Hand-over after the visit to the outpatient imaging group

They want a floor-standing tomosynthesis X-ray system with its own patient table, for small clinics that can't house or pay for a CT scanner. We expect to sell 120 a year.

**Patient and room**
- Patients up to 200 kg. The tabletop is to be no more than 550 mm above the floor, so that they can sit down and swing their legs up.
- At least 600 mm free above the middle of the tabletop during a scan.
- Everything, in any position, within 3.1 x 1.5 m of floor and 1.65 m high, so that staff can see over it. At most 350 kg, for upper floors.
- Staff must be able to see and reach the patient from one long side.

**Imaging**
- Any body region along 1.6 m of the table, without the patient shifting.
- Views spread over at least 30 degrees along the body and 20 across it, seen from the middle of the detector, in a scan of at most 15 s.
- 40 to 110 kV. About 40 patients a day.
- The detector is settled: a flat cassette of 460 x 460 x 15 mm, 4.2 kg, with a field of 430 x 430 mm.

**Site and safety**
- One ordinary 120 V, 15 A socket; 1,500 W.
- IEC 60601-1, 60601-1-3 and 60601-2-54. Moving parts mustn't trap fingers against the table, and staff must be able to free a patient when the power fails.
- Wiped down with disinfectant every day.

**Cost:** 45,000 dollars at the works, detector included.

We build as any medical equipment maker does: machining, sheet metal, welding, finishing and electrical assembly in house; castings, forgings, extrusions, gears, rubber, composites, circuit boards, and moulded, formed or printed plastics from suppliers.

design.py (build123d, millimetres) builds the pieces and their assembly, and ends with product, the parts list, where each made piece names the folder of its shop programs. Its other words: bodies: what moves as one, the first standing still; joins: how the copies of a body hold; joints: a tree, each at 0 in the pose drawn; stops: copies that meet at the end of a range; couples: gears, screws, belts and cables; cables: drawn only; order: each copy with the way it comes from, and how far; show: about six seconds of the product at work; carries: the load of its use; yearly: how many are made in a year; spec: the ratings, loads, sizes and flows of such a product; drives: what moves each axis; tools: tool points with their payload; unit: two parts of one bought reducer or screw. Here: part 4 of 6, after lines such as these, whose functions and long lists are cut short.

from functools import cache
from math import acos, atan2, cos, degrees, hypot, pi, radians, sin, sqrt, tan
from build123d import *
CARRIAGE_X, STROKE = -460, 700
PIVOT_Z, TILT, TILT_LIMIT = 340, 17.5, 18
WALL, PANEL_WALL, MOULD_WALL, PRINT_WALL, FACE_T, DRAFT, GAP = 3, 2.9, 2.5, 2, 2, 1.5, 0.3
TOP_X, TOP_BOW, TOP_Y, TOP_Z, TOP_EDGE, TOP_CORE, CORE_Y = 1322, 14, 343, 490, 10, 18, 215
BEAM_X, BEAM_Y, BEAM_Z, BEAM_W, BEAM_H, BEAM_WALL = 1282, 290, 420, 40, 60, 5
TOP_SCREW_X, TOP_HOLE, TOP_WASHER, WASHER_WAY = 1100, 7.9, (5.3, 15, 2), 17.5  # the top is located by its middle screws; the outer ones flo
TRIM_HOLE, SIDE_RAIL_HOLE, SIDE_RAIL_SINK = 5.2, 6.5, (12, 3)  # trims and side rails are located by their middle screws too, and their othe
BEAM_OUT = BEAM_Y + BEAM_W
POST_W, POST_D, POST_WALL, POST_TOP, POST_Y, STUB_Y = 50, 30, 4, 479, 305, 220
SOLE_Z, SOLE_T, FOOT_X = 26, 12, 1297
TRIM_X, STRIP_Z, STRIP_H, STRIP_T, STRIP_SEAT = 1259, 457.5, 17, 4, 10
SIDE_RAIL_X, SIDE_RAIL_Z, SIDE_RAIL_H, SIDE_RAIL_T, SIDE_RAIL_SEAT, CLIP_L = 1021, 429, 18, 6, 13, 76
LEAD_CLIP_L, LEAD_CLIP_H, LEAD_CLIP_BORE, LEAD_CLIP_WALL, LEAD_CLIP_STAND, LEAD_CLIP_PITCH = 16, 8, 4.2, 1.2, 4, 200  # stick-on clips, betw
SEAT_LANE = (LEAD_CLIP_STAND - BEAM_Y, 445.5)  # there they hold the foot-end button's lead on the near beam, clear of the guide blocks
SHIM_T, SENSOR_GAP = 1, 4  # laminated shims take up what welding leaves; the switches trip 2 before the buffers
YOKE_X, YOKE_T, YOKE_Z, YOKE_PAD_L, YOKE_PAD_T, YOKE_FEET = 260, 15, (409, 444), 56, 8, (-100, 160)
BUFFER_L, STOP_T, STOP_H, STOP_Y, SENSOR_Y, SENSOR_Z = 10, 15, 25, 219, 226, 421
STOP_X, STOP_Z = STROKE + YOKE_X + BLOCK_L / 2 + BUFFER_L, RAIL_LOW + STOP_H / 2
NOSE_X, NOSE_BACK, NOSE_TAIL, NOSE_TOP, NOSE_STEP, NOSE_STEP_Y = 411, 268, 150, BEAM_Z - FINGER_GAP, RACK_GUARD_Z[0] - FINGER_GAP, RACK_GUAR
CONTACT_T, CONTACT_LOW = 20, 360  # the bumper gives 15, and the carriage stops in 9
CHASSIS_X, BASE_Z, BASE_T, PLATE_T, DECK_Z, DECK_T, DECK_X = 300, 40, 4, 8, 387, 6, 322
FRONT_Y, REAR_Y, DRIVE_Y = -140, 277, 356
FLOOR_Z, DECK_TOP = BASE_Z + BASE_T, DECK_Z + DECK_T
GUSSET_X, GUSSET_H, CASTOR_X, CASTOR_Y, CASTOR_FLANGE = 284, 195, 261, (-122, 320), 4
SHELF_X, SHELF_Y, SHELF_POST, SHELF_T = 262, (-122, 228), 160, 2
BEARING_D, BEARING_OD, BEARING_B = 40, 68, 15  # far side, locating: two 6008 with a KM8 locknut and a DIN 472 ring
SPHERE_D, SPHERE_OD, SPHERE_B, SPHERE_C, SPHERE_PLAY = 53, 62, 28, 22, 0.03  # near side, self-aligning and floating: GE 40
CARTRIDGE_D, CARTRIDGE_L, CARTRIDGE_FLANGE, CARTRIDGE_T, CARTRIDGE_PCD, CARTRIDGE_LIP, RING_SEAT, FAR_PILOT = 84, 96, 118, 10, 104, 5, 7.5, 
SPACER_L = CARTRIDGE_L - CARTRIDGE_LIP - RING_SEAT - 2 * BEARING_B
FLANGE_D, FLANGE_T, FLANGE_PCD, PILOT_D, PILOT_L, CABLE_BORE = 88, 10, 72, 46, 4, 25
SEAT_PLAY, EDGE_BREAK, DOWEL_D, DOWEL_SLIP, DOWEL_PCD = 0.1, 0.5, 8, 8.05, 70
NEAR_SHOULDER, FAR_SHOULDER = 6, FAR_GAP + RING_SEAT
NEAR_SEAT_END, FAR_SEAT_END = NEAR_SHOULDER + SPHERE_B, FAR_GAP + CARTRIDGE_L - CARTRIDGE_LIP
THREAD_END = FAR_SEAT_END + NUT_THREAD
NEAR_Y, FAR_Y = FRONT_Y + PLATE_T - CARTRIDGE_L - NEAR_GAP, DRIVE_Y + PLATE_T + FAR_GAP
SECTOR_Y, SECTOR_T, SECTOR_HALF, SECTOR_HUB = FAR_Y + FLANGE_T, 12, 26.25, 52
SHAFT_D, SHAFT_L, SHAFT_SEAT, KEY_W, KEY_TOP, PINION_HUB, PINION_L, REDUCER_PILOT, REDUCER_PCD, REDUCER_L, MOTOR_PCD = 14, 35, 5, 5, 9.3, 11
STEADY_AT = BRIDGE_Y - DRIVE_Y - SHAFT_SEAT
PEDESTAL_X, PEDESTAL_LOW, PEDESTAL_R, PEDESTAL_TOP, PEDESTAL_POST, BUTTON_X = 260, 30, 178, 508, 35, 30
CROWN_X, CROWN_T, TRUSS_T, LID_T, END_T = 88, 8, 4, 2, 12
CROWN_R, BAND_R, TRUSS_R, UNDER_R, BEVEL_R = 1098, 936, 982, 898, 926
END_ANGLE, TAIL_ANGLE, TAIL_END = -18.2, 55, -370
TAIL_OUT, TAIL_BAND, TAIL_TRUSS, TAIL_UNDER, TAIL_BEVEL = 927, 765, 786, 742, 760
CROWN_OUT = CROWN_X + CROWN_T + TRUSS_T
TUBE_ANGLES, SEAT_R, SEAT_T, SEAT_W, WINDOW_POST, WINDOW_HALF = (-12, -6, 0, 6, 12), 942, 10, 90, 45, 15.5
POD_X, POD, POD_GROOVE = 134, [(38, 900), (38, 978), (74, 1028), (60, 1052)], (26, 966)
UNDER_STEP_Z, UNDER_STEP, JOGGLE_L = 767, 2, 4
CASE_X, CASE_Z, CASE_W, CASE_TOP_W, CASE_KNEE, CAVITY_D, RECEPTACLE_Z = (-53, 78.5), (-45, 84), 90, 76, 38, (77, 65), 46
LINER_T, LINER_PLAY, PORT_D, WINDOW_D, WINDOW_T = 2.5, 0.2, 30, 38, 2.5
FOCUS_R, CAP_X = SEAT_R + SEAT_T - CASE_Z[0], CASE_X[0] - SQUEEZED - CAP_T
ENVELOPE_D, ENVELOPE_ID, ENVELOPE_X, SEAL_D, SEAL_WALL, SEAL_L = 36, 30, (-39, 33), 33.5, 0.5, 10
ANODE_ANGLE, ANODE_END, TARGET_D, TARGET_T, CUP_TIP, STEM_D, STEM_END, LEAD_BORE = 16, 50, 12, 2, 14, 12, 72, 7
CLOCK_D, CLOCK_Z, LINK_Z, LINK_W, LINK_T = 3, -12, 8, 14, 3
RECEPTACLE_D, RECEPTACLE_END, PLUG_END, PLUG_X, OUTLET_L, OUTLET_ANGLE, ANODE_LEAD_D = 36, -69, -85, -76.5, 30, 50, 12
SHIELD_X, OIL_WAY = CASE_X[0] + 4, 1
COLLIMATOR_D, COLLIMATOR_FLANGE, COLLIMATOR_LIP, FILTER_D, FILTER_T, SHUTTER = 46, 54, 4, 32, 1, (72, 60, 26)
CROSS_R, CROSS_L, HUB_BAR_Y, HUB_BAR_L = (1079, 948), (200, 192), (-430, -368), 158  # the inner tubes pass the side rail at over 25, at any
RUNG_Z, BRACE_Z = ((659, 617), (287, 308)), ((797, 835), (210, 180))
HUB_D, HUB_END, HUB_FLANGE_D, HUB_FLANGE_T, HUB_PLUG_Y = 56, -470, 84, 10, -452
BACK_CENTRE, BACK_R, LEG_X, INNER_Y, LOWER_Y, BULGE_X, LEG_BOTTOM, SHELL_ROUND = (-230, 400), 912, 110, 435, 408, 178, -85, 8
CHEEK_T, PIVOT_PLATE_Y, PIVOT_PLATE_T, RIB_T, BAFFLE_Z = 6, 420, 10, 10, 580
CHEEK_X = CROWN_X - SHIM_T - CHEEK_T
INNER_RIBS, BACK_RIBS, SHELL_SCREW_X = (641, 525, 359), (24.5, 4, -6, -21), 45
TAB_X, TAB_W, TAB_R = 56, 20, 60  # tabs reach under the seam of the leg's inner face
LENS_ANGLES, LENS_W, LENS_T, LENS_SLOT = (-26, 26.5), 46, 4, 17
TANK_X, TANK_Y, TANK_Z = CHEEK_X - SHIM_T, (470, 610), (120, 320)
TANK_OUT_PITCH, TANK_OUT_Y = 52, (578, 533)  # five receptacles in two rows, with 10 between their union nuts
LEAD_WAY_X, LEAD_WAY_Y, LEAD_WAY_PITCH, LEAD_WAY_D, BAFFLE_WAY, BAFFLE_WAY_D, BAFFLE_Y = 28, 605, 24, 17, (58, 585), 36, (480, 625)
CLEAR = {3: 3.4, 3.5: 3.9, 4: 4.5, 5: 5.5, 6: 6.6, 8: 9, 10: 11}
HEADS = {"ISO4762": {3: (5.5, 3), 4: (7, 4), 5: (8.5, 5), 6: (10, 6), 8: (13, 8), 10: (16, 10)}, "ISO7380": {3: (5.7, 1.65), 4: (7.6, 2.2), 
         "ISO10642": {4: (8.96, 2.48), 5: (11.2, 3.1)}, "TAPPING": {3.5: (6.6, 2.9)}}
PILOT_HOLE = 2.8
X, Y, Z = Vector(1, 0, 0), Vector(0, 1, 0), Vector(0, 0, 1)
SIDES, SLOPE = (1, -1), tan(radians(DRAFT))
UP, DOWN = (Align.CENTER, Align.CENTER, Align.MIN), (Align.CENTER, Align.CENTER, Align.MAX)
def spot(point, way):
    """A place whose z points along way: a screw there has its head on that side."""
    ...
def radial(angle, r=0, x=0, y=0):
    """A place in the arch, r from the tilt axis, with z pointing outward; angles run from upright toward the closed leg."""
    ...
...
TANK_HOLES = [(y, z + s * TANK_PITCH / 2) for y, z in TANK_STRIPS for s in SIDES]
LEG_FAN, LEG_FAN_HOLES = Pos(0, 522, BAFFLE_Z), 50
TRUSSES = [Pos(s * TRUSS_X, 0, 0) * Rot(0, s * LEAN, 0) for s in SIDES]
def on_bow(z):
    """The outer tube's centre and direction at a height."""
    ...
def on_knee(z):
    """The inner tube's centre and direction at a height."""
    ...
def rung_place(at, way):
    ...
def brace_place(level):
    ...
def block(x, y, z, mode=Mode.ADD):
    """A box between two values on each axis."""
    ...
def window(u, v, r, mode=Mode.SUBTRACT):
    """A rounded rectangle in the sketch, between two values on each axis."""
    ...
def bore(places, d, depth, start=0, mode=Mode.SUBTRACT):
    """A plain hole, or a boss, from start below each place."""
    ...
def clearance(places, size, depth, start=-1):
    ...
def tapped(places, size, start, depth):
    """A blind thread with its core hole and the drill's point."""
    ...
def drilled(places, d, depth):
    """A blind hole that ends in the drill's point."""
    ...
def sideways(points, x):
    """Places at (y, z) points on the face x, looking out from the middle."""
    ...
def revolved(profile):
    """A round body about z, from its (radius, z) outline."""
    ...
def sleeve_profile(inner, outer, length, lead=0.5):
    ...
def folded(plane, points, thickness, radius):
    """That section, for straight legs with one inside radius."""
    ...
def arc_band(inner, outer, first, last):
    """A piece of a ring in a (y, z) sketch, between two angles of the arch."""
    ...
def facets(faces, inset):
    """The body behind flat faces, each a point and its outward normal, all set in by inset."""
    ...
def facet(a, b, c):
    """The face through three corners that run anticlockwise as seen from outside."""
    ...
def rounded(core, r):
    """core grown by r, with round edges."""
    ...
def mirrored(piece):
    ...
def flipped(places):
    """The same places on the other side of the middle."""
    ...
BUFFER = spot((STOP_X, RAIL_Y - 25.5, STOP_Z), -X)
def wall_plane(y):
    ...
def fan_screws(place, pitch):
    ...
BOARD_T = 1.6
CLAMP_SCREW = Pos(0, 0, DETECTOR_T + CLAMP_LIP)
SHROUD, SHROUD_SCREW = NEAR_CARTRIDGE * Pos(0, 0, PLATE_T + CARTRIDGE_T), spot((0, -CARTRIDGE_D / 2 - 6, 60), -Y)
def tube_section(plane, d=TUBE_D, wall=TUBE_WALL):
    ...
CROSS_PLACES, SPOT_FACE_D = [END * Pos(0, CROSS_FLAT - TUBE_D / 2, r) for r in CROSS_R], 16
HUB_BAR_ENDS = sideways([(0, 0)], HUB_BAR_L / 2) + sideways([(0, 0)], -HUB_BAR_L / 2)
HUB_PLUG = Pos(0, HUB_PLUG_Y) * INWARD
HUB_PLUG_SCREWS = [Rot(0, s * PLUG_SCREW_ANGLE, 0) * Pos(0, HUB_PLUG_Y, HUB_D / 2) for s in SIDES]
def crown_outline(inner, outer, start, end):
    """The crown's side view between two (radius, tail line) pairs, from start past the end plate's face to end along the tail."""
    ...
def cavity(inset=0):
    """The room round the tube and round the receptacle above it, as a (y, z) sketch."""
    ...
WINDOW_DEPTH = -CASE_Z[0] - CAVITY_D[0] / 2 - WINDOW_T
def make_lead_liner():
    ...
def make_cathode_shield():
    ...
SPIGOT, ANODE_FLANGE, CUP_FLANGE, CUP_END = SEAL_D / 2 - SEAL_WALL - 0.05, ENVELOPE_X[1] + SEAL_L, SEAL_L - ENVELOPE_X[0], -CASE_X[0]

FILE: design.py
ANODE_PROFILE = ((0, -3), (9, -3), (9, ENVELOPE_X[1]), (13, ENVELOPE_X[1] + 4), (13, ANODE_FLANGE - 1.5), (SPIGOT, ANODE_FLANGE - 1.5), (SPIGOT, ANODE_FLANGE), (ENVELOPE_D / 2 - 0.6, ANODE_FLANGE), (ENVELOPE_D / 2, ANODE_FLANGE + 0.6),
                 (ENVELOPE_D / 2, ANODE_END - 2), (ENVELOPE_D / 2 - 2, ANODE_END), (0, ANODE_END))
CUP_PROFILE = ((6, CUP_TIP), (10, CUP_TIP), (10, CUP_FLANGE - 3), (SPIGOT - 0.5, CUP_FLANGE - 3), (SPIGOT, CUP_FLANGE - 2.5), (SPIGOT, CUP_FLANGE), (ENVELOPE_D / 2, CUP_FLANGE), (ENVELOPE_D / 2, CUP_END), (STEM_D / 2, CUP_END),
               (STEM_D / 2, STEM_END - 0.8), (STEM_D / 2 - 0.8, STEM_END), (LEAD_BORE / 2, STEM_END), (LEAD_BORE / 2, CUP_TIP + 6), (6, CUP_TIP + 6))
ANODE_FACE, STEM_THREAD = Rot(0, -ANODE_ANGLE, 0), CUP_END + 5


# The tube is clocked at both ends: a dowel in the cap enters the cathode's flange, and the link fits the anode's one screw only when the target faces the window
@cache
def make_anode():
    with BuildPart() as anode:
        add(revolved(ANODE_PROFILE))
        split(bisect_by=Plane(ANODE_FACE))
        bore([ANODE_FACE * Pos(0, 0, TARGET_T)], TARGET_D, TARGET_T + 1)
        tapped([Pos(-LINK_Z, 0, ANODE_END)], 4, 0, 8.5)
    return anode.part


@cache
def make_target():
    with BuildPart() as disc:
        Cylinder(TARGET_D / 2 - 0.05, TARGET_T, align=UP)
    return disc.part


@cache
def make_focusing_cup():
    with BuildPart() as cup:
        add(revolved(CUP_PROFILE))
        drilled([Pos(CLOCK_Z, 0, CUP_END)], CLOCK_D + 0.1, 4)
    return cup.part


@cache
def make_emitter():
    with BuildPart() as header:
        face, back, stem = CUP_TIP + 4, CUP_TIP + 6, LEAD_BORE / 2 - 0.05
        add(revolved(((0, face), (5.9, face), (5.9, back), (stem, back), (stem, STEM_END), (0, STEM_END))))
        block((-3, 3), (-3, 3), (face - 0.7, face))
    return header.part


@cache
def make_stem_nut():
    return nut(STEM_D, 18, 6)


# The receptacle reaches through the oil from the earthed cap to the anode's end; the plug's greased rubber cone fills it
RECEPTACLE_FLANGE, RECEPTACLE_NECK = 46, 32
RECEPTACLE_OUTLINE = ((RECEPTACLE_D / 2, CASE_X[0]), (RECEPTACLE_FLANGE / 2, CASE_X[0]), (RECEPTACLE_FLANGE / 2, SHIELD_X), (RECEPTACLE_NECK / 2, SHIELD_X), (10, ANODE_END - 6), (6, ANODE_END - 6), (6, ANODE_END), (0, ANODE_END))
CONE, RING_NUT_T = ((12, RECEPTACLE_END), (6, ANODE_END - 12)), 4


@cache
def make_receptacle():
    with BuildPart() as socket:
        add(revolved(((0, CONE[1][1]), *CONE[::-1], (RECEPTACLE_D / 2, RECEPTACLE_END), *RECEPTACLE_OUTLINE)))
        bore([Pos(0, 0, ANODE_END)], 4, 8)
    return socket.part


@cache
def make_receptacle_nut():
    with BuildPart() as ring_nut:
        add(revolved(sleeve_profile(RECEPTACLE_D, 46, RING_NUT_T)))
    return ring_nut.part


UNION_END, OUTLET = CAP_X - RING_NUT_T - 0.5, Pos(PLUG_X, 0, RECEPTACLE_Z) * Rot(-OUTLET_ANGLE, 0, 0)
PLUG_PROFILE = ((0, PLUG_END), (19, PLUG_END), (21, PLUG_END + 2), (21, UNION_END), (RECEPTACLE_D / 2, UNION_END), (RECEPTACLE_D / 2, RECEPTACLE_END), *((r - 0.03, z) for r, z in CONE), (0, CONE[1][1]))


def high_voltage_plug(outlet):
    with BuildPart() as plug:  # drawn home by its union nut
        add(revolved(PLUG_PROFILE))
        bore([outlet], ANODE_LEAD_D + 4, OUTLET_L, -OUTLET_L, Mode.ADD)
    return plug.part


@cache
def make_anode_plug():
    return high_voltage_plug(RECEPTACLE.inverse() * OUTLET)


GATE_PLUG_Z, GATE_PLUG_D = (STEM_END - 5.7, STEM_END + 10), 16


@cache
def make_gate_plug():
    with BuildPart() as plug:
        add(revolved(((STEM_D / 2, GATE_PLUG_Z[0]), (GATE_PLUG_D / 2, GATE_PLUG_Z[0]), (GATE_PLUG_D / 2, GATE_PLUG_Z[1]), (0, GATE_PLUG_Z[1]), (0, STEM_END), (STEM_D / 2, STEM_END))))
    return plug.part


def link_outline():
    with BuildSketch(Plane.YZ.offset(ANODE_END)) as outline:
        SlotCenterPoint((0, (LINK_Z + RECEPTACLE_Z) / 2), (0, LINK_Z), LINK_W)
    return outline.sketch


@cache
def make_anode_link():
    with BuildPart() as link:
        extrude(link_outline(), amount=LINK_T, dir=X)
        clearance(LINK_SCREWS, 4, LINK_T + 1)
    return link.part


@cache
def make_oil():
    with BuildPart() as oil:  # filled under vacuum through the cap, and sealed at 20 C with the diaphragm flat; it insulates the anode and takes its heat to the housing
        extrude(Plane.YZ.offset(CASE_X[0]) * cavity(LINER_PLAY + LINER_T), amount=CASE_X[1] - CASE_X[0], dir=X)
        bore([spot((ANODE_END, 0, 0), X)], ENVELOPE_D, ANODE_END - CASE_X[0])
        add(RECEPTACLE * revolved(((0, CASE_X[0]), *RECEPTACLE_OUTLINE[1:])), mode=Mode.SUBTRACT)
        extrude(link_outline(), amount=LINK_T + HEADS["ISO7380"][4][1], dir=X, mode=Mode.SUBTRACT)
        add([make_lead_liner(), make_cathode_shield()], mode=Mode.SUBTRACT)
    return oil.part


@cache
def make_thermostat():
    with BuildPart() as switch:
        Cylinder(8, 8, align=UP)
        Cylinder(2, 5, align=DOWN)
        block((-3, 3), (-13, 13), (3, 8))
    return switch.part


# The cone passes just what covers the detector; under it, four blades close the field to the body part, and follow the detector's edges shot by shot
SPIGOT_H, THROAT, MOUTH = WINDOW_DEPTH - 0.1, 14.5, 19.5
COLLIMATOR_PROFILE = ((MOUTH, -SEAT_T), (COLLIMATOR_D / 2 - 0.6, -SEAT_T), (COLLIMATOR_D / 2, 0.6 - SEAT_T), (COLLIMATOR_D / 2, -COLLIMATOR_LIP), (COLLIMATOR_FLANGE / 2, -COLLIMATOR_LIP), (COLLIMATOR_FLANGE / 2, 0), (WINDOW_D / 2, 0),
                      (WINDOW_D / 2, SPIGOT_H - 0.5), (WINDOW_D / 2 - 0.5, SPIGOT_H), (FILTER_D / 2 + 0.2, SPIGOT_H), (FILTER_D / 2 + 0.2, SPIGOT_H - FILTER_T), (THROAT, SPIGOT_H - FILTER_T), (THROAT, 2))


@cache
def make_collimator():
    with BuildPart() as cone:
        add(revolved(COLLIMATOR_PROFILE))
    return cone.part


@cache
def make_filter():
    with BuildPart() as disc:
        Cylinder(FILTER_D / 2, FILTER_T, align=DOWN)
    return disc.part


@cache
def make_shutter():
    with BuildPart() as shutter:
        with Locations((0, 0, SEAT_LOW)):
            Box(*SHUTTER, align=DOWN)
            Box(46, 46, SHUTTER[2], align=DOWN, mode=Mode.SUBTRACT)
        for depth, turn in ((11, 0), (15, 90)):
            with Locations(Pos(0, 0, SEAT_LOW - depth) * Rot(0, 0, turn)):
                with GridLocations(41, 0, 2, 1):
                    Box(8, 46, 3, align=DOWN)
        clearance(SHUTTER_SCREWS, 4, SHUTTER[2] + 1)
    return shutter.part


WINDOW_R = SEAT_R - WINDOW_POST


@cache
def make_window_plate():
    with BuildPart() as plate:
        extrude(Plane.YZ * arc_band(WINDOW_R - LID_T, WINDOW_R, -WINDOW_HALF, WINDOW_HALF), amount=58, both=True)
        for angle in TUBE_ANGLES:
            with BuildSketch(Plane(radial(angle, WINDOW_R + 2))):
                RectangleRounded(62, 56, 5)
            extrude(amount=-8, mode=Mode.SUBTRACT)
        clearance(each(MODULES, each(WINDOW_POSTS, [Pos(0, 0, WINDOW_POST + LID_T)])), 4, LID_T + 1)
    return plate.part


UNDER_X, UNDER_FLAT, UNDER_SLOT = CROWN_X + CROWN_T + WALL, 62, 48


def arch_opening(wall):
    """The room under the crown, bounded by the dark cover's underside and bevel."""
    def section(under, bevel):
        with BuildSketch() as outline:
            Polygon((-40, 100), (UNDER_X + 20, 100), (UNDER_X + 20, bevel + 20 * (bevel - under) / (UNDER_X - UNDER_FLAT)), (UNDER_FLAT, under + UNDER_FLAT * 2 * SLOPE), (-40, under - 40 * 2 * SLOPE), align=None)
            if wall:
                offset(amount=wall, kind=Kind.INTERSECTION)
        return outline.sketch.face()

    with BuildPart() as room:
        revolve(section(UNDER_R, BEVEL_R).rotate(Axis.X, -90), axis=Axis.X)
        extrude(TAIL * (Plane.XZ * section(TAIL_UNDER, TAIL_BEVEL)), amount=1200, both=True, mode=Mode.INTERSECT)

    def level(z, back):
        """The tail's section on a level cut, set back."""
        outline = section(TAIL_UNDER + back, TAIL_BEVEL + back).outer_wire().order_edges()
        return Face(Wire.make_polygon([(p.X, (p.Y - z * cos(radians(TAIL_ANGLE))) / sin(radians(TAIL_ANGLE)), z) for p in (edge @ 0 for edge in outline)]))

    with BuildPart() as step:  # a joggle sets the tail's last length back
        top = UNDER_STEP_Z + 0.8 * wall
        loft([level(top + JOGGLE_L / 2, -UNDER_STEP / 2), level(top - JOGGLE_L, UNDER_STEP), level(600, UNDER_STEP)], ruled=True)
        add(room.part)
    return step.part


def placed(frame, point, normal):
    """A face given in a frame that is turned about the tilt axis."""
    return (frame * Pos(point)).position, (frame * Pos(normal)).position


@cache
def under_body(wall):
    """The dark cover under the crown, drawn on past its cut edges."""
    faces = [((UNDER_X, 0, 0), X), ((-25, 0, 0), -X), ((0, 0, 600), -Z), placed(END, (0, -8, 0), (SLOPE, -1, 0)), placed(TAIL, (0, TAIL_END + 90, 0), (SLOPE, 1, 0)),
             placed(TAIL, (0, 0, TAIL_TRUSS + 110), (SLOPE, 0, 1)), *(placed(radial(angle), (0, 0, TRUSS_R + 110), (SLOPE, 0, 1)) for angle in (-12, 0, 12))]
    with BuildPart() as body:
        add(rounded(facets(faces, SHELL_ROUND), SHELL_ROUND - wall))
        add(arch_opening(wall), mode=Mode.SUBTRACT)
    return body.part


def under_outline():
    """What the router leaves of the dark cover, as a (y, z) sketch."""
    with BuildSketch() as outline:
        add(crown_outline((UNDER_R - 15, TAIL_UNDER - 15), (TRUSS_R - 0.5, TAIL_TRUSS - 0.5), -20, TAIL_END - 4))
        with Locations(Pos(*in_arch(END_ANGLE, BAND_R + 42, END_T - 49)) * Rot(0, 0, -END_ANGLE)):
            RectangleRounded(100, 100, 11, mode=Mode.SUBTRACT)
    return outline.sketch


def arc_slot(r, first, last):
    """The track of a 20 mm cutter along a wall that is curved about the origin, as a (y, z) sketch."""
    with BuildSketch() as slot:
        SlotArc(Edge.make_three_point_arc(in_arch(first, r), in_arch((first + last) / 2, r), in_arch(last, r)), 21)
    return slot.sketch


def under_slot():
    return arc_slot(UNDER_R + 2, 1.6 - WINDOW_HALF, WINDOW_HALF - 1.6)


@cache
def make_right_under_cover():
    with BuildPart() as cover:
        add(under_body(0))
        add(under_body(WALL), mode=Mode.SUBTRACT)
        extrude(Plane.YZ.offset(GAP) * under_outline(), amount=UNDER_X, dir=X, mode=Mode.INTERSECT)
        extrude(Plane.YZ * under_slot(), amount=UNDER_SLOT, dir=X, mode=Mode.SUBTRACT)
        clearance(sideways(UNDER_HOLES, UNDER_X), 4, WALL + 1)
    return cover.part


@cache
def make_left_under_cover():
    return mirrored(make_right_under_cover())


# Camera and laser look at the point where the middle beam meets the tabletop
CAMERA_X, CAMERA_Z, CAMERA_SIZE = CROWN_OUT + 13, POD[0][1] + 5, (18, 56, 26)
CAMERA = Pos(CAMERA_X, 0, CAMERA_Z) * Rot(0, degrees(atan2(CAMERA_X, CAMERA_Z + PIVOT_Z - TOP_Z)), 0)


@cache
def make_pod():
    def outline(x, inset):
        with BuildSketch(Plane.YZ.offset(x)) as plan:
            Polygon(*POD, *[(-y, z) for y, z in POD[::-1]], align=None)
            if inset:
                offset(amount=-inset, kind=Kind.INTERSECTION)
        return plan.sketch.face()

    def dimple(x, inset):
        with BuildSketch(Plane.YZ.offset(x)) as plan:
            Polygon((-14, 992), (14, 992), (44, 1038), (-44, 1038), align=None)
            if inset:
                offset(amount=-inset, kind=Kind.INTERSECTION)
        return plan.sketch.face()

    w = PRINT_WALL
    with BuildPart() as pod:
        loft([outline(CROWN_OUT, 0), outline(POD_X - 7, 0), outline(POD_X, 7)], ruled=True)
        loft([outline(CROWN_OUT, w), outline(POD_X - 8, w), outline(POD_X - 5, 3 + w)], ruled=True, mode=Mode.SUBTRACT)
        loft([dimple(POD_X - 3, 8), dimple(POD_X, 0)], ruled=True, mode=Mode.SUBTRACT)
        bore(POD_SCREWS, 9, POD_X - 4 - CROWN_X - CROWN_T, CROWN_T, Mode.ADD)
        bore(POD_SCREWS, PILOT_HOLE, 22)
        block((POD_X - 1.5, POD_X), (-POD_GROOVE[0] / 2, POD_GROOVE[0] / 2), (POD[0][1], POD_GROOVE[1]), Mode.SUBTRACT)
        with Locations(CAMERA):
            Box(*CAMERA_SIZE[:2], 3.4, align=DOWN)
        block((CAMERA_X - 9, CAMERA_X + 7), (-CAMERA_SIZE[1] / 2, CAMERA_SIZE[1] / 2), (POD[0][1] + 1, CAMERA_Z - 1.5))
        bore([CAMERA * Pos(0, s * 12, 0) for s in SIDES], 12, 10)  # for the lens and the laser
    return pod.part


@cache
def make_camera():
    with BuildPart() as camera:
        Box(*CAMERA_SIZE, align=UP)
    return camera.part


# ======================================== Closed leg ========================================

def back_barrel(inset, radii):
    """The round back of the closed leg, from (x, radius) corners."""
    with BuildPart() as barrel:
        with BuildSketch(Plane.XY):
            Polygon((radii[0][0], 0), *radii, (radii[-1][0], 0), align=None)
            offset(amount=-inset, kind=Kind.INTERSECTION)
            with Locations((radii[0][0] + inset, 0)):
                Rectangle(radii[-1][0] - radii[0][0] - 2 * inset, 2 * inset, align=Align.MIN)
        revolve(axis=Axis.X)
    return Pos(0, *BACK_CENTRE) * FLIPPED * barrel.part


def back_radius(x):
    return x, BACK_R - x * SLOPE


def seam_face(past, way):
    at = SEAM * Pos(0, 0, way * past)
    return at.position, Plane(at).z_dir * way + X * SLOPE


STEM = [((LEG_X, 0, 0), X), ((-30, 0, 0), -X), ((0, 800, 0), Y)]
INNER_FACES = [((0, INNER_Y, 0), (SLOPE, -1, 0)), ((LEG_X, INNER_Y + 42, 0), (40, -35, 0))]


@cache
def white_body(wall):
    r = SHELL_ROUND
    ends = [placed(TAIL, (0, TAIL_END - 2.7, 0), (SLOPE, -1, 0)), seam_face(90, -1)]
    flare = [((0, INNER_Y, 655), (SLOPE * 83, -70, -45)), facet((LEG_X, 412, 738), (78, 392, 725), (LEG_X, 492, 590))]
    with BuildPart() as core:
        add(facets([*STEM, *ends, *INNER_FACES], r))
        add(facets([*STEM, *ends, *flare], r))
        add(back_barrel(r, [back_radius(-60), back_radius(200)]), mode=Mode.INTERSECT)
    return SEAM.inverse() * rounded(core.part, r - wall)


@cache
def red_body(wall):
    r = SHELL_ROUND
    ends = [seam_face(30, 1), ((0, 0, LEG_BOTTOM), (SLOPE, 0, -1))]
    bulge = [((BULGE_X, 0, 0), X), *STEM[1:], ((0, LOWER_Y, 0), (SLOPE, -1, 0)), ((BULGE_X, 470, 0), (58, -62, 0)), ((0, LOWER_Y, 262), (SLOPE * 70, -65, 40)), ((LEG_X - 8, LOWER_Y + 3, 262), (65, -65, 40)),
             facet((BULGE_X, 500, 340), (BULGE_X, 620, 275), (LEG_X, 490, 480)), facet((BULGE_X, 520, 345), (LEG_X, 500, 480), (90, 408, 300))]
    scoop = [((LEG_X, 0, 0), -X), ((BULGE_X + 30, 0, 0), X), ((0, 0, 460), Z), ((LEG_X, 598, 368), (-0.7, -0.8, -0.6)), ((LEG_X, 598, 368), (-1.5, 0.95, -0.3))]
    panel = [((BULGE_X - 12, 0, 0), -X), ((BULGE_X + 30, 0, 0), X), ((BULGE_X, 492, 0), (-1.3, -1, 0)), ((BULGE_X, 585, 215), (-1.3, 1, -0.24)), ((BULGE_X, 540, 250), (-1.3, 0.3, 1)), ((BULGE_X, 0, -20), (-1.3, 0, -1))]
    with BuildPart() as core:
        add(facets([*STEM, *ends, *INNER_FACES], r))
        add(facets([*bulge, *ends], r))
        add(back_barrel(r, [back_radius(-60), back_radius(LEG_X + 10), (BULGE_X + 22, BACK_R - 75)]), mode=Mode.INTERSECT)
    with BuildPart() as body:
        add(rounded(core.part, r - wall))
        add([rounded(facets(recess, 2), 2 + wall) for recess in (panel, scoop)], mode=Mode.SUBTRACT)
    return SEAM.inverse() * body.part


def in_seam(sketch):
    """A (y, z) sketch of the arch, as the shells have it."""
    return SEAM.inverse() * (Plane.YZ * sketch)


def lens_slot():
    return Pos(*BACK_CENTRE) * arc_slot(BACK_R - 2, 90 - LENS_ANGLES[1] + 1.9, 90 - LENS_ANGLES[0] - 1.9)


def straight_slot(a, b):
    with BuildSketch() as slot:
        SlotArc(Edge.make_line(a, b), 21)
    return slot.sketch


# Notches in the shells' rims, each with its depth
WHITE_NOTCHES = [(lens_slot(), LENS_SLOT), (straight_slot(tail(TAIL_END, TAIL_TRUSS - 4), tail(TAIL_END, TAIL_OUT - 6)), CROWN_OUT + 1.5)]
RED_NOTCHES = [(lens_slot(), LENS_SLOT), (straight_slot((LOWER_Y + 2, -38), (LOWER_Y + 2, 38)), FLANGE_D / 2 + 4)]


def leg_half(body, notches, way, ribs):
    with BuildPart() as shell:
        add(body(0))
        add(body(WALL), mode=Mode.SUBTRACT)
        block((GAP, 300), (-600, 900), (way * GAP, way * 900), Mode.INTERSECT)
        for outline, depth in notches:
            extrude(in_seam(outline), amount=depth, dir=X, mode=Mode.SUBTRACT)
        clearance([SEAM.inverse() * RIGHT_SHELL_SCREWS[k] for k in ribs], 4, WALL + 1)
    return shell.part


WHITE_RIBS, RED_RIBS = (0, 1, 3, 4), (2, 5, 6)


@cache
def make_right_white_shell():
    return leg_half(white_body, WHITE_NOTCHES, 1, WHITE_RIBS)


@cache
def make_left_white_shell():
    return mirrored(leg_half(white_body, WHITE_NOTCHES, 1, WHITE_RIBS[2:]))


@cache
def make_right_red_shell():
    return leg_half(red_body, RED_NOTCHES, -1, RED_RIBS)


@cache
def make_left_red_shell():
    return mirrored(leg_half(red_body, RED_NOTCHES, -1, RED_RIBS[1:]))


@cache
def make_shell_tab():
    with BuildPart() as tab:  # cemented inside a left shell; the right shell's screw clamps it to the rib
        extrude(folded(Plane.XZ, [(x, WALL / 2 - abs(x) * SLOPE) for x in (-TAB_X, 0, TAB_X)], WALL, TAB_R), amount=TAB_W / 2, both=True)
        clearance([SHELL_SCREWS[1]], 4, WALL + 1)
    return tab.part


def back_band(inner, outer, angles):
    return Plane.YZ * (Pos(*BACK_CENTRE) * arc_band(inner, outer, 90 - angles[1], 90 - angles[0]))


@cache
def make_light_lens():
    with BuildPart() as lens:
        extrude(back_band(LENS_R, LENS_R + LENS_T, LENS_ANGLES), amount=LENS_W / 2, both=True)
        fillet([e for e in lens.edges().filter_by(GeomType.LINE) if abs(e.length - LENS_T) < 0.01], 16)
        clearance(LENS_SCREWS, 4, LENS_T + 1)
    return lens.part


@cache
def make_lens_spacer():
    with BuildPart() as spacer:
        Cylinder(4.5, WALL, align=UP)
        Hole(4.3 / 2)
    return spacer.part


LED_ANGLES = (BACK_RIBS[-1] + 1, BACK_RIBS[0] - 2)


@cache
def make_led_strip():
    with BuildPart() as strip:
        extrude(back_band(LENS_R - 2, LENS_R, LED_ANGLES), amount=6, both=True)
    return strip.part


# The closed leg's welded frame, and the high-voltage tank that it carries
@cache
def make_cheek():
    edge = lambda z: (BACK_CENTRE[0] + sqrt((BACK_R - 23) ** 2 - (z - BACK_CENTRE[1]) ** 2), z)
    with BuildPart() as cheek:
        with BuildSketch(Plane.YZ):
            with BuildLine():
                Polyline(edge(-60), (PIVOT_PLATE_Y, -60), (PIVOT_PLATE_Y, 230), (457, 320), (457, 655), tail(TAIL_END - 12, TAIL_TRUSS + 4), tail(TAIL_END - 12, TAIL_OUT - 14), edge(810))
                ThreePointArc(edge(810), edge(BACK_CENTRE[1]), edge(-60))
            make_face()
            window((455, 525), (-25, 85), 20)
            window((505, 615), (350, 545), 20)
            window((500, 580), (605, 680), 20)
            window((510, 570), (150, 290), 20)
        extrude(amount=CHEEK_T / 2, both=True)
        bore(sideways(CHEEK_HOLES, CHEEK_T), 6, 2 * CHEEK_T)
        bore(sideways(CHEEK_DOWELS, CHEEK_T), DOWEL_D, 2 * CHEEK_T)
        clearance(sideways(TANK_HOLES, CHEEK_T), 6, 2 * CHEEK_T)
    return cheek.part


@cache
def make_cheek_shim():
    with BuildPart() as shim:  # the crown slides on with room to spare, and these are peeled to fill it
        with BuildSketch(Plane.YZ):
            Polygon(*(tail(CHEEK_ALONG[a] + 24 * a - 12, CHEEK_OUT[b] + 24 * b - 12) for a, b in ((0, 0), (1, 0), (1, 1), (0, 1))), align=None)
            with Locations(*CHEEK_HOLES, *CHEEK_DOWELS):
                Circle(CLEAR[8] / 2, mode=Mode.SUBTRACT)
        extrude(amount=SHIM_T / 2, both=True)
    return shim.part


@cache
def make_tank_shim():
    with BuildPart() as shim:
        Box(SHIM_T, 20, TANK_PITCH + 20)
        clearance(sideways([(0, s * TANK_PITCH / 2) for s in SIDES], SHIM_T), 6, 2 * SHIM_T)
    return shim.part

@cache
def make_pivot_plate():
    with BuildPart() as plate:
        with BuildSketch(wall_plane(PIVOT_PLATE_Y)):
            window((-CHEEK_X, CHEEK_X), (-60, 105), 1, Mode.ADD)
            Circle(PILOT_D / 2 + 0.1, mode=Mode.SUBTRACT)
            with Locations(*FLANGE_HOLES):
                Circle(CLEAR[6] / 2, mode=Mode.SUBTRACT)
            with Locations(*DOWELS):
                Circle(DOWEL_SLIP / 2, mode=Mode.SUBTRACT)
        extrude(amount=PIVOT_PLATE_T, dir=Y)
        bore(ARCH_EARTHS, 4, PIVOT_PLATE_T)
    return plate.part


@cache
def make_rib():
    with BuildPart() as rib:
        with BuildSketch(Plane.XZ):
            half = [(CHEEK_X, -46), (CHEEK_X, -24), (66, -20), (56, -56 * SLOPE)]
            Polygon(*half, (0, 0), *[(-x, z) for x, z in half[::-1]], align=None)
        extrude(amount=RIB_T / 2, both=True)
        tapped(list(SHELL_SCREWS.values()), 4, WALL, 10)
        tapped([Location()], 4, 0, 10)
    return rib.part


LEAD_WAYS = [(LEAD_WAY_X - LEAD_WAY_PITCH * k, LEAD_WAY_Y) for k in range(len(TUBE_ANGLES))]


@cache
def make_baffle():
    with BuildPart() as baffle:
        with BuildSketch(Plane.XY.offset(BAFFLE_Z)):
            window((-CHEEK_X, CHEEK_X), BAFFLE_Y, 1, Mode.ADD)
            with Locations((0, LEG_FAN.position.Y)):
                Circle(28, mode=Mode.SUBTRACT)
            with Locations(BAFFLE_WAY):
                Circle(BAFFLE_WAY_D / 2, mode=Mode.SUBTRACT)
            with Locations(*LEAD_WAYS):  # open to the back: each high-voltage lead is laid in with both its plugs on
                Circle(LEAD_WAY_D / 2, mode=Mode.SUBTRACT)
                Rectangle(ANODE_LEAD_D + 1, BAFFLE_Y[1] - LEAD_WAY_Y, align=(Align.CENTER, Align.MIN), mode=Mode.SUBTRACT)
        extrude(amount=-BASE_T)
        bore(fan_screws(LEG_FAN, LEG_FAN_HOLES) + [BAFFLE_EARTH], 4, 35)
    return baffle.part


COLLAR_L = PIVOT_PLATE_Y - SECTOR_Y - SECTOR_T
COLLAR_PROFILE = ((CABLE_BORE / 2 + 3, -PILOT_L), (PILOT_D / 2 - 0.85, -PILOT_L), (PILOT_D / 2 - 0.05, 0.8 - PILOT_L), (PILOT_D / 2 - 0.05, 0), (FLANGE_D / 2, 0), (FLANGE_D / 2, COLLAR_L), (PILOT_D / 2 - 0.05, COLLAR_L),
                  (PILOT_D / 2 - 0.05, COLLAR_L + PILOT_L - 0.8), (PILOT_D / 2 - 0.85, COLLAR_L + PILOT_L), (CABLE_BORE / 2 + 3, COLLAR_L + PILOT_L), (CABLE_BORE / 2 + 2, COLLAR_L + PILOT_L - 1), (CABLE_BORE / 2 + 2, 1 - PILOT_L))


@cache
def make_pivot_collar():
    with BuildPart() as collar:
        add(revolved(COLLAR_PROFILE))
        with Locations(*FLANGE_HOLES):
            Hole(CLEAR[6] / 2)
        with Locations(*DOWELS):
            Hole(DOWEL_SLIP / 2)
    return collar.part


TANK_IN, TANK_SENSE, TANK_RETURN = (-5, 505, TANK_Z[0] - 8), (30, 520, TANK_Z[0] - 6), (68, 535, TANK_Z[1] + 6)
TANK_EARTH, TANK_OUTLET = spot((-50, 500, TANK_Z[0] - 4), -Z), Pos(0, 0, PLUG_X) * FLIPPED
TANK_OUTS = [spot((TANK_OUT_PITCH * (2 - k) / 2, TANK_OUT_Y[k % 2], TANK_Z[1] + CASE_X[0]), -Z) for k in range(len(TUBE_ANGLES))]


@cache
def make_tank():
    boss = ((0, RECEPTACLE_END), (RECEPTACLE_D / 2, RECEPTACLE_END), (RECEPTACLE_D / 2, CAP_X), (RECEPTACLE_FLANGE / 2, CAP_X), (RECEPTACLE_FLANGE / 2, CASE_X[0]), (0, CASE_X[0]))
    with BuildPart() as tank:  # its receptacles take the same cone and union nut as the heads'
        block((-TANK_X, TANK_X), TANK_Y, TANK_Z)
        fillet(tank.edges().filter_by(Axis.X), 8)
        bore([spot(TANK_IN, -Z)], 22, 8, mode=Mode.ADD)
        add([out * revolved(boss) for out in TANK_OUTS])
        add([out * revolved(((0, RECEPTACLE_END), *CONE, (0, CONE[1][1]))) for out in TANK_OUTS], mode=Mode.SUBTRACT)
        bore([spot(TANK_RETURN, Z), spot(TANK_SENSE, -Z), TANK_EARTH], 10, 6, mode=Mode.ADD)
        bore([TANK_EARTH], 4, 10)
        bore([p for s in SIDES for p in sideways(TANK_HOLES, s * TANK_X)], 6, 12)
    return tank.part


@cache
def make_tank_plug():
    return high_voltage_plug(TANK_OUTLET)


# ======================================== Screws ========================================

def nut(size, across, high, collar=0):
    with BuildPart() as body:
        with BuildSketch():
            RegularPolygon(across / 2, 6, major_radius=False)
            Circle(size / 2, mode=Mode.SUBTRACT)
        extrude(amount=high)
        if collar:
            extrude(tube_section(Plane.XY.offset(high), across - 1, (across - 1 - size) / 2), amount=collar)
    return body.part


@cache
def make_inlet_nut():
    return nut(4, 7, 3.2)


@cache
def make_locking_nut():
    return nut(8, 13, 6.8, 2.4)


@cache
def make_switch_nut():
    return nut(8, 13, 4)


@cache
def make_foot_nut():
    return nut(12, 18, 6)


@cache
def make_screw(name):
    standard, size = name.split()
    d, length = (float(v) for v in size.lstrip("M").split("x"))
    head, high = HEADS[standard][d]
    r = head / 2
    top = {"ISO4762": ((r, 0), (r, 0.9 * high), (r - 0.1 * high, high), (0, high)), "ISO7380": ((r, 0), (r, 0.15 * high), (0.9 * r, 0.4 * high), (0.41 * r, high), (0, high)),
           "TAPPING": ((r, 0), (r, 0.58 * high), (0.68 * r, high), (0, high)), "ISO10642": ((r, 0), (0, 0))}[standard]
    with BuildPart() as screw:
        add(revolved(((0, -length), (0.38 * d, -length), (d / 2, 0.12 * d - length), (d / 2, -high * (standard == "ISO10642")), *top)))
        with BuildSketch(Plane.XY.offset(top[-1][1])):
            RegularPolygon(d * (0.4 if standard == "ISO4762" else 0.3), 6, major_radius=False)
        extrude(amount=-0.5 * high, mode=Mode.SUBTRACT)
    return screw.part


# ======================================== Where each copy stands ========================================

BEAM_ENDS = each(TURNED, [Location(), Pos(0, 0, 2 * BEAM_Z + BEAM_H) * FLIPPED])
FOOT_HOUSINGS = each(TURNED, [Pos(0, s * HOUSING_Y) for s in SIDES])
TABLE_EARTH = TURNED[1] * Pos(0, 0, 2 * SOLE_Z + SOLE_T) * FLIPPED * SOLE_EARTH * Pos(0, 0, -SOLE_T) * FLIPPED
BEARINGS_AT = (0, BEARING_B + SPACER_L)
TRAVEL_SENSORS = [spot((s * (STOP_X - STROKE - SENSOR_GAP), SENSOR_Y, SENSOR_Z), s * X) for s in SIDES]
STEADY, SPHERE = TILT_PINION * Pos(0, 0, SHAFT_SEAT + STEADY_AT), Pos(0, NEAR_Y + NEAR_SHOULDER + SPHERE_B / 2, 0) * OUTWARD
BEHIND_PANEL = Pos(0, 0, -WALL - 6)


def both_sides(points, x):
    return sideways(points, x) + sideways(points, -x)


TANK_FACES = both_sides(TANK_HOLES, TANK_X)

ON_TABLE = {
    "Tabletop": [Location()],
    "Tabletop screw": each(TURNED, [TOP_MIDDLE, *each(TOP_OUTER, [Pos(0, 0, TOP_WASHER[2])])]),
    "Tabletop washer": each(TURNED, TOP_OUTER),
    "Far beam": [Location()],
    "Near beam": TURNED[1:],
    "Rail seat": TURNED,
    "Rack seat": [Location()],
    "Beam plug": BEAM_ENDS,
    "Beam screw": each(BEAM_ENDS, BEAM_SCREWS),
    "Leg post": each(TURNED, [Location(), Pos(0, -2 * POST_Y)]),
    "Leg stub": each(TURNED, [Pos(0, s * STUB_Y) for s in SIDES]),
    "Leg tie": each(TURNED, TIES),
    "Sole": each(TURNED, [Location(), Pos(0, 0, 2 * SOLE_Z + SOLE_T) * FLIPPED]),
    "Levelling foot": each(TURNED, [Pos(FOOT_X, s * POST_Y) for s in SIDES]),
    "Foot nut": each(TURNED, [Pos(FOOT_X, s * POST_Y, SOLE_Z) * FLIPPED for s in SIDES]),
    "Foot end cover": [Location()],
    "Head end cover": TURNED[1:],
    "Lower leg panel": TURNED,
    "Upper leg panel": TURNED,
    "Leg boss": each(each(TURNED, LEG_SCREWS), [Pos(0, 0, -WALL)]),
    "Leg cover screw": each(TURNED, LEG_SCREWS),
    "Panel screw": each(TURNED, PANEL_SCREWS),
    "Foot housing": FOOT_HOUSINGS,
    "Foot housing screw": each(FOOT_HOUSINGS, HOUSING_SCREWS),
    "Right bumper": TURNED,
    "Left bumper": TURNED,
    "Edge trim": TURNED,
    "Right corner cap": TURNED,
    "Left corner cap": TURNED,
    "Trim screw": each(TURNED, TRIM_SCREWS + CAP_SCREWS),
    "Blue strip": each(TURNED, [Pos(0, BEAM_OUT + STRIP_SEAT + STRIP_T / 2, STRIP_Z)]),
    "Side rail": TURNED,
    "Side rail screw": each(each(TURNED, SIDE_RAIL_SCREWS), [Pos(0, 0, -SIDE_RAIL_SINK[1])]),
    "Rail cap": each(TURNED, [Pos(p.position.X, BEAM_OUT + SIDE_RAIL_SEAT + 0.2, SIDE_RAIL_Z) * OUTWARD for p in SIDE_RAIL_SCREWS]),
    "Guide rail": TURNED,
    "Rail screw": each(TURNED, RAIL_SCREWS),
    "Stop block": each(TURNED, [Location(), Pos(-2 * STOP_X - STOP_T, 0)]),
    "Stop screw": each(TURNED, STOP_SCREWS),
    "Travel buffer": each(TURNED, [BUFFER, *flipped([BUFFER])]),
    "Rack": [Location()],
    "Rack screw": RACK_SCREWS,
    "Rack guard": [Location()],
    "Rack guard screw": RACK_GUARD_SCREWS,
    "Far trough": [Location()],
    "Near trough": [Location()],
    "Cable tray": CABLE_TRAYS,
    "Trough screw": [place for s in SIDES for place in TROUGH_SCREWS[s] + CABLE_TRAY_SCREWS[s]],
    "Trough earth screw": [place for s in SIDES for place in TROUGH_EARTHS[s] + CABLE_TRAY_EARTHS[s]],
    "Fixed bracket": list(FIXED_BRACKETS.values()),
    "Fixed bracket screw": each(FIXED_BRACKETS.values(), BRACKET_SCREWS),
    "Table stop button": TABLE_STOPS,
    "Console socket": CONSOLE_SOCKETS,
    "Panel nut": each(TABLE_STOPS + CONSOLE_SOCKETS, [BEHIND_PANEL]),
    "Mains inlet": TURNED[1:],
    "Inlet screw": each(TURNED[1:], INLET_SCREWS),
    "Inlet nut": each(each(TURNED[1:], INLET_SCREWS), [Pos(0, 0, -2 - WALL) * FLIPPED]),
    "Table earth screw": [TABLE_EARTH, *BEAM_EARTHS.values()],
    "Cable clip": [Pos((k + 0.5) * LEAD_CLIP_PITCH, *SEAT_LANE) for k in range(-6, 6)],
}
ON_CARRIAGE = {
    "Base plate": [Location()],
    "Front wall": [Location()],
    "Rear wall": [Location()],
    "Drive wall": [Location()],
    "Gusset": [Pos(s * GUSSET_X, y + PLATE_T, FLOOR_Z) for y in (FRONT_Y, REAR_Y) for s in SIDES],
    "Tilt stop": TILT_STOPS,
    "Deck": [Location()],
    "Deck screw": DECK_SCREWS,
    "Deck grommet": DECK_WAYS,
    "Yoke": YOKES,
    "Yoke pad": each(YOKES, TURNED),
    "Yoke screw": each(YOKES, YOKE_SCREWS),
    "Shim": each(each(YOKES, YOKE_SCREWS), [Pos(0, 0, DECK_TOP - YOKE_Z[1])]),
    "Yoke nut": each(each(YOKES, YOKE_SCREWS), [Pos(0, 0, DECK_Z - YOKE_Z[1]) * FLIPPED]),
    "Guide block": each(YOKES, TURNED),
    "Block shim": each(YOKES, TURNED),
    "Block screw": each(each(YOKES, TURNED), BLOCK_SCREWS),
    "Castor": CASTORS,
    "Castor screw": each(CASTORS, CASTOR_SCREWS),
    "Near bearing housing": [NEAR_CARTRIDGE],
    "Bearing housing": [FAR_CARTRIDGE],
    "Housing screw": each(CARTRIDGES, CARTRIDGE_SCREWS),
    "Spherical outer ring": [Pos(0, 0, PIVOT_Z) * SPHERE],
    "Bearing outer ring": [FAR_CARTRIDGE * Pos(0, 0, RING_SEAT + z) for z in BEARINGS_AT],
    "Outer spacer": [FAR_CARTRIDGE * Pos(0, 0, RING_SEAT + BEARING_B)],
    "Retaining ring": [FAR_CARTRIDGE * Pos(0, 0, RING_SEAT)],
    "Encoder body": [FAR_CARTRIDGE],
    "Encoder screw": each([FAR_CARTRIDGE], ENCODER_SCREWS),
    "Travel reducer": DRIVES[:1],
    "Tilt reducer": DRIVES[1:],
    "Reducer screw": each(DRIVES, REDUCER_SCREWS),
    "Motor stator": each(DRIVES, [Pos(0, 0, -REDUCER_L)]),
    "Motor screw": each(DRIVES, MOTOR_SCREWS),
    "Limit switch": TILT_SENSORS + TRAVEL_SENSORS,
    "Switch nut": each(TILT_SENSORS, [Pos(0, 0, DRIVE_Y - SECTOR_Y + SENSOR_GAP) * FLIPPED]) + [spot((s * (YOKE_X + YOKE_T / 2), SENSOR_Y, SENSOR_Z), s * X) for s in SIDES],
    "Pinion guard": [Location()],
    "Guard screw": GUARD_SCREWS,
    "Tilt buffer": TILT_STOPS,
    "Bridge spacer": BRIDGE_SPACERS,
    "Pinion bridge": [Location()],
    "Bridge screw": BRIDGE_SCREWS,
    "Steady outer ring": [STEADY],
    "Transformer": [TRANSFORMER],
    "Transformer screw": [TRANSFORMER * Pos(0, 0, TRANSFORMER_H)],
    "Transformer nut": [TRANSFORMER * Pos(0, 0, -BASE_T) * FLIPPED],
    "Line filter": [UNITS["Line filter"][0]],
    "Capacitor bank": [UNITS["Capacitor bank"][0]],
    "Bank fuse": [UNITS["Bank fuse"][0]],
    "Bank contactor": [UNITS["Bank contactor"][0]],
    "Dump resistor": [UNITS["Dump resistor"][0]],
    "Inverter": [UNITS["Inverter"][0]],
    "Exposure relay": [UNITS["Exposure relay"][0]],
    "Brake release": [UNITS["Brake release"][0]],
    "Inrush limiter": [UNITS["Inrush limiter"][0]],
    "Drive supply": [UNITS["Drive supply"][0]],
    "Control supply": [UNITS["Control supply"][0]],
    "Computer": [UNITS["Computer"][0]],
    "Contactor": [UNITS["Contactor"][0]],
    "Safety relay": [UNITS["Safety relay"][0]],
    "Amplifier": [UNITS[name][0] for name in ("Travel amplifier", "Tilt amplifier")],
    "Base unit screw": BASE_UNIT_SCREWS,
    "Shelf unit screw": SHELF_UNIT_SCREWS,
    "Clinch nut": each(SHELF_UNIT_SCREWS, [Pos(0, 0, -UNIT_FOOT - SHELF_T) * FLIPPED]),
    "Chassis earth screw": CHASSIS_EARTHS,
    "Carriage fan": FANS,
    "Fan screw": [p for place in FANS for p in fan_screws(place, FAN_HOLES)],
    "Shelf post": SHELF_POSTS,
    "Shelf": [Location()],
    "Shelf screw": each(SHELF_POSTS, [Pos(0, 0, SHELF_POST + SHELF_T)]),
    "Clinch post": each([SEQUENCER * Pos(0, 0, -8)], board_posts(SEQUENCER_SIZE)),
    "Sequencer board": [SEQUENCER],
    "Sequencer screw": each([SEQUENCER * Pos(0, 0, BOARD_T)], board_posts(SEQUENCER_SIZE)),
    "Short post": TRAY_POSTS + PEDESTAL_POSTS,
    "Detector tray": [Location()],
    "Detector": [Location()],
    "Detector clamp": DETECTOR_CLAMPS,
    "Tray screw": each(DETECTOR_CLAMPS, [CLAMP_SCREW]),
    "Loop post": LOOP_POSTS,
    "Loop post screw": LOOP_POST_SCREWS,
    "Moving bracket": list(MOVING_BRACKETS.values()),
    "Loop nut": each(LOOP_POSTS, LOOP_NUTS),
    "Moving bracket screw": each(MOVING_BRACKETS.values(), BRACKET_SCREWS),
    "Skirt": SKIRTS,
    "Skirt screw": each(SKIRTS, SKIRT_SCREWS),
    "Wing": WINGS,
    "Wing screw": each(WINGS, WING_SCREWS),
    "Right nose guard": [Location()],
    "Left nose guard": [Location()],
    "Nose screw": NOSE_SCREWS + flipped(NOSE_SCREWS),
    "Contact bumper": [Pos(s * (NOSE_X + CONTACT_T / 2), 0) for s in SIDES],
    "Shroud": [SHROUD],
    "Shroud screw": [SHROUD * SHROUD_SCREW],
    "Cover post": [spot((p.position.X, FRONT_Y, p.position.Z), -Y) for p in WRAP_SCREWS[:1] + flipped(WRAP_SCREWS[:1])],
    "Lap post": [spot((p.position.X, FRONT_Y, p.position.Z), -Y) for p in CENTRE_SCREWS],
    "Right centre cover": [Location()],
    "Left centre cover": [Location()],
    "Centre lap": [Location()],
    "Centre screw": CENTRE_SCREWS,
    "Right body cover": [Location()],
    "Left body cover": [Location()],
    "Body front screw": WRAP_SCREWS[:1] + flipped(WRAP_SCREWS[:1]),
    "Body back screw": WRAP_SCREWS[1:] + flipped(WRAP_SCREWS[1:]),
    "Right facet cover": [Location()],
    "Left facet cover": [Location()],
    "Facet screw": FACET_SCREWS + flipped(FACET_SCREWS),
    "Right rim": [Location()],
    "Left rim": [Location()],
    "Rim screw": [RIM_SCREW, *flipped([RIM_SCREW])],
    "Right drive cover": [Location()],
    "Left drive cover": [Location()],
    "Right gap filler": [Location()],
    "Left gap filler": [Location()],
    "Drive cover screw": each(PEDESTAL_POSTS, [Pos(0, 0, PEDESTAL_POST + WALL)]),
    "Stop button": [STOP_BUTTON],
    "Button nut": [STOP_BUTTON * Pos(0, 0, -0.15) * BEHIND_PANEL],  # the formed wall is a little thicker near its rim
    "Release switch": [RELEASE_SWITCH],
    "Release nut": [RELEASE_SWITCH * Pos(0, 0, -0.15) * BEHIND_PANEL],
}
ON_DRIVES = {
    "Travel pinion": [TRAVEL_PINION * Pos(0, 0, SHAFT_SEAT)],
    "Tilt pinion": [TILT_PINION * Pos(0, 0, SHAFT_SEAT)],
    "Steady inner ring": [STEADY],
    "Travel output shaft": [TRAVEL_PINION],
    "Tilt output shaft": [TILT_PINION],
    "Shaft washer": each([TRAVEL_PINION, TILT_PINION], [Pos(0, 0, SHAFT_SEAT + PINION_L)]),
    "Pinion screw": each([TRAVEL_PINION, TILT_PINION], [Pos(0, 0, SHAFT_SEAT + PINION_L + 1.5)]),
    "Travel input shaft": DRIVES[:1],
    "Tilt input shaft": DRIVES[1:],
    "Motor rotor": each(DRIVES, [Pos(0, 0, -REDUCER_L)]),
}
ON_ARCH = {
    "Near trunnion": [NEAR_TRUNNION],
    "Trunnion": [FAR_TRUNNION],
    "Spherical inner ring": [SPHERE],
    "Bearing inner ring": [FAR_TRUNNION * Pos(0, 0, FAR_SHOULDER + z) for z in BEARINGS_AT],
    "Inner spacer": [FAR_TRUNNION * Pos(0, 0, FAR_SHOULDER + BEARING_B)],
    "Locknut": [NEAR_TRUNNION * Pos(0, 0, NEAR_SEAT_END), FAR_TRUNNION * Pos(0, 0, FAR_SEAT_END)],
    "Hub dowel": [NEAR_TRUNNION * Pos(*p, -21) for p in DOWELS],
    "Drive dowel": [FAR_TRUNNION * Pos(*p, -67) for p in DOWELS],
    "Encoder hub": [FAR_TRUNNION * Pos(0, 0, THREAD_END)],
    "Encoder set screw": [FAR_TRUNNION * Pos(0, 0, THREAD_END) * ENCODER_SET_SCREW],
    "Sector": [SECTOR],
    "Pivot collar": [Pos(0, SECTOR_Y + SECTOR_T) * OUTWARD],
    "Pivot screw": [Pos(0, PIVOT_PLATE_Y + PIVOT_PLATE_T) * OUTWARD * Pos(*p) for p in FLANGE_HOLES],
    "Cheek": [Pos(s * (CHEEK_X + CHEEK_T / 2), 0) for s in SIDES],
    "Pivot plate": [Location()],
    "Rib": RIBS,
    "Baffle": [Location()],
    "Baffle grommet": [Pos(*BAFFLE_WAY, BAFFLE_Z)],
    "Split grommet": [Pos(*way, BAFFLE_Z) for way in LEAD_WAYS],
    "Arch earth screw": [*ARCH_EARTHS, BAFFLE_EARTH, TANK_EARTH, TAIL_DECK * CROWN_EARTH],
    "Tank": [Location()],
    "Tank shim": [Pos(s * (TANK_X + SHIM_T / 2), y, z) for s in SIDES for y, z in TANK_STRIPS],
    "Tank screw": each(TANK_FACES, [Pos(0, 0, SHIM_T + CHEEK_T)]),
    "Tank plug": TANK_OUTS,
    "Leg fan": [LEG_FAN],
    "Leg fan screw": fan_screws(LEG_FAN, LEG_FAN_HOLES),
    "Right white shell": [SEAM],
    "Left white shell": [SEAM],
    "Right red shell": [SEAM],
    "Left red shell": [SEAM],
    "Shell tab": TABS,
    "Shell screw": RIGHT_SHELL_SCREWS + each(RIBS[len(TABS):], [SHELL_SCREWS[-1]]),
    "Light lens": [Location()],
    "Led strip": [Location()],
    "Lens screw": LENS_SCREWS,
    "Lens spacer": each(LENS_SCREWS, [Pos(0, 0, -LENS_T - WALL)]),
    "Right crown plate": [Location()],
    "Left crown plate": [Location()],
    "Cheek shim": [Pos(s * (CROWN_X - SHIM_T / 2), 0) for s in SIDES],
    "Cheek dowel": both_sides(CHEEK_DOWELS, CHEEK_X + 1),
    "Cheek screw": both_sides(CHEEK_HOLES, CROWN_X + CROWN_T),
    "Crown truss": [Pos(CROWN_X + CROWN_T, 0), Pos(-CROWN_OUT, 0)],
    "Truss screw": both_sides(TRUSS_HOLES, CROWN_OUT),
    "End plate": [END],

    "End plate screw": END_SCREWS,
    "Earth bar": [END],
    "Earth bar screw": EARTH_BAR_SCREWS,
    "Terminal screw": EARTH_TERMINALS,
    "Lid": [Location()],
    "Lid screw": each(LID_PLACES, [Pos(LID_X, 0)]),
    "Lid lug": LID_PLACES,
    "Lug screw": each(LID_PLACES, [Pos(-LID_X, 0, LUG_SEAT)]),
    "Tube seat": MODULES,
    "Tail deck": [TAIL_DECK],
    "Seat screw": each(MODULES, SEAT_SCREWS) + each([TAIL_DECK], TAIL_DECK_SCREWS),
    "Tube housing": MODULES,
    "Case screw": each(MODULES, CASE_SCREWS),
    "Lead liner": MODULES,
    "Cathode shield": MODULES,
    "Tube cap": MODULES,
    "Cap gasket": MODULES,
    "Cap screw": each(MODULES, sideways(CAP_HOLES, CAP_X)),
    "Fill screw": each(MODULES, sideways([FILL_HOLE], CAP_X)),
    "Diaphragm": MODULES,
    "Diaphragm frame": MODULES,
    "Vent cap": MODULES,
    "Vent cap screw": each(MODULES, VENT_CAP_SCREWS),
    "Envelope": MODULES,
    "Sealing ring": each(MODULES, [way * Pos(0, 0, abs(x)) for way, x in zip(ALONG_TUBE, ENVELOPE_X[::-1])]),
    "Anode": each(MODULES, ALONG_TUBE[:1]),
    "Focusing cup": each(MODULES, ALONG_TUBE[1:]),
    "Target": each(MODULES, [ALONG_TUBE[0] * ANODE_FACE]),
    "Emitter": each(MODULES, ALONG_TUBE[1:]),
    "Tube dowel": each(MODULES, [spot((CASE_X[0] - 4.5, 0, CLOCK_Z), X)]),
    "Stem nut": each(MODULES, sideways([(0, 0)], CAP_X)),
    "Receptacle": each(MODULES, [RECEPTACLE]),
    "Receptacle nut": each(MODULES, sideways([(0, RECEPTACLE_Z)], CAP_X)),
    "Anode link": MODULES,
    "Link screw": each(MODULES, LINK_SCREWS),
    "Oil": MODULES,
    "Anode plug": each(MODULES, [RECEPTACLE]),
    "Lead hood": MODULES,
    "Hood screw": each(MODULES, HOOD_SCREWS),
    "Gate plug": each(MODULES, ALONG_TUBE[1:]),
    "Thermostat": each(MODULES, [THERMOSTAT_SCREW]),
    "Case earth screw": each(MODULES, [CASE_EARTH]),
    "Collimator": each(MODULES, [Pos(0, 0, CASE_Z[0])]),
    "Filter": each(MODULES, [Pos(0, 0, CASE_Z[0] + SPIGOT_H)]),
    "Shutter": MODULES,
    "Shutter screw": each(MODULES, SHUTTER_SCREWS),
    "Window post": each(MODULES, WINDOW_POSTS),
    "Window plate": [Location()],
    "Window screw": each(each(MODULES, WINDOW_POSTS), [Pos(0, 0, WINDOW_POST + LID_T)]),
    "Board post": each([GATE_BOARD * Pos(0, 0, -10)], board_posts(GATE_BOARD_SIZE)),
    "Gate board": [GATE_BOARD],
    "Gate board screw": each([GATE_BOARD * Pos(0, 0, BOARD_T)], board_posts(GATE_BOARD_SIZE)),
    "Right under cover": [Location()],
    "Left under cover": [Location()],
    "Under cover screw": both_sides(UNDER_HOLES, UNDER_X),
    "Pod": [Location()],
    "Pod screw": POD_SCREWS,
    "Camera": [CAMERA],
    "Outer tube": TRUSSES,
    "Inner tube": TRUSSES,
    "Upper brace": each(TRUSSES, [brace_place(0)]),
    "Lower brace": each(TRUSSES, [brace_place(1)]),
    "Upper outer rung": [rung_place(*on_bow(RUNG_Z[0][0]))],
    "Upper inner rung": [rung_place(*on_knee(RUNG_Z[0][1]))],
    "Lower outer rung": [rung_place(*on_bow(RUNG_Z[1][0]))],
    "Lower inner rung": [rung_place(*on_knee(RUNG_Z[1][1]))],
    "Top cross bar": CROSS_PLACES[:1],
    "Lower cross bar": CROSS_PLACES[1:],
    "Cross screw": CROSS_SCREWS,
    "Hub bar": [Pos(0, y) for y in HUB_BAR_Y],
    "Hub bar screw": each([Pos(0, y) for y in HUB_BAR_Y], HUB_BAR_ENDS),
    "Hub tube": [Location()],
    "Hub flange": [Pos(0, HUB_Y) * INWARD],
    "Hub screw": [Pos(0, HUB_Y - HUB_FLANGE_T) * INWARD * Pos(*p) for p in FLANGE_HOLES],
    "Hub plug": [HUB_PLUG],
    "Plug screw": HUB_PLUG_SCREWS,
    "Right sleeve shell": TRUSSES,
    "Left sleeve shell": TRUSSES,
}
PLACES = {name: each([frame], places) for frame, group in ((Location(), ON_TABLE), (CARRIAGE, ON_CARRIAGE), (CARRIAGE, ON_DRIVES), (ARCH, ON_ARCH)) for name, places in group.items()}
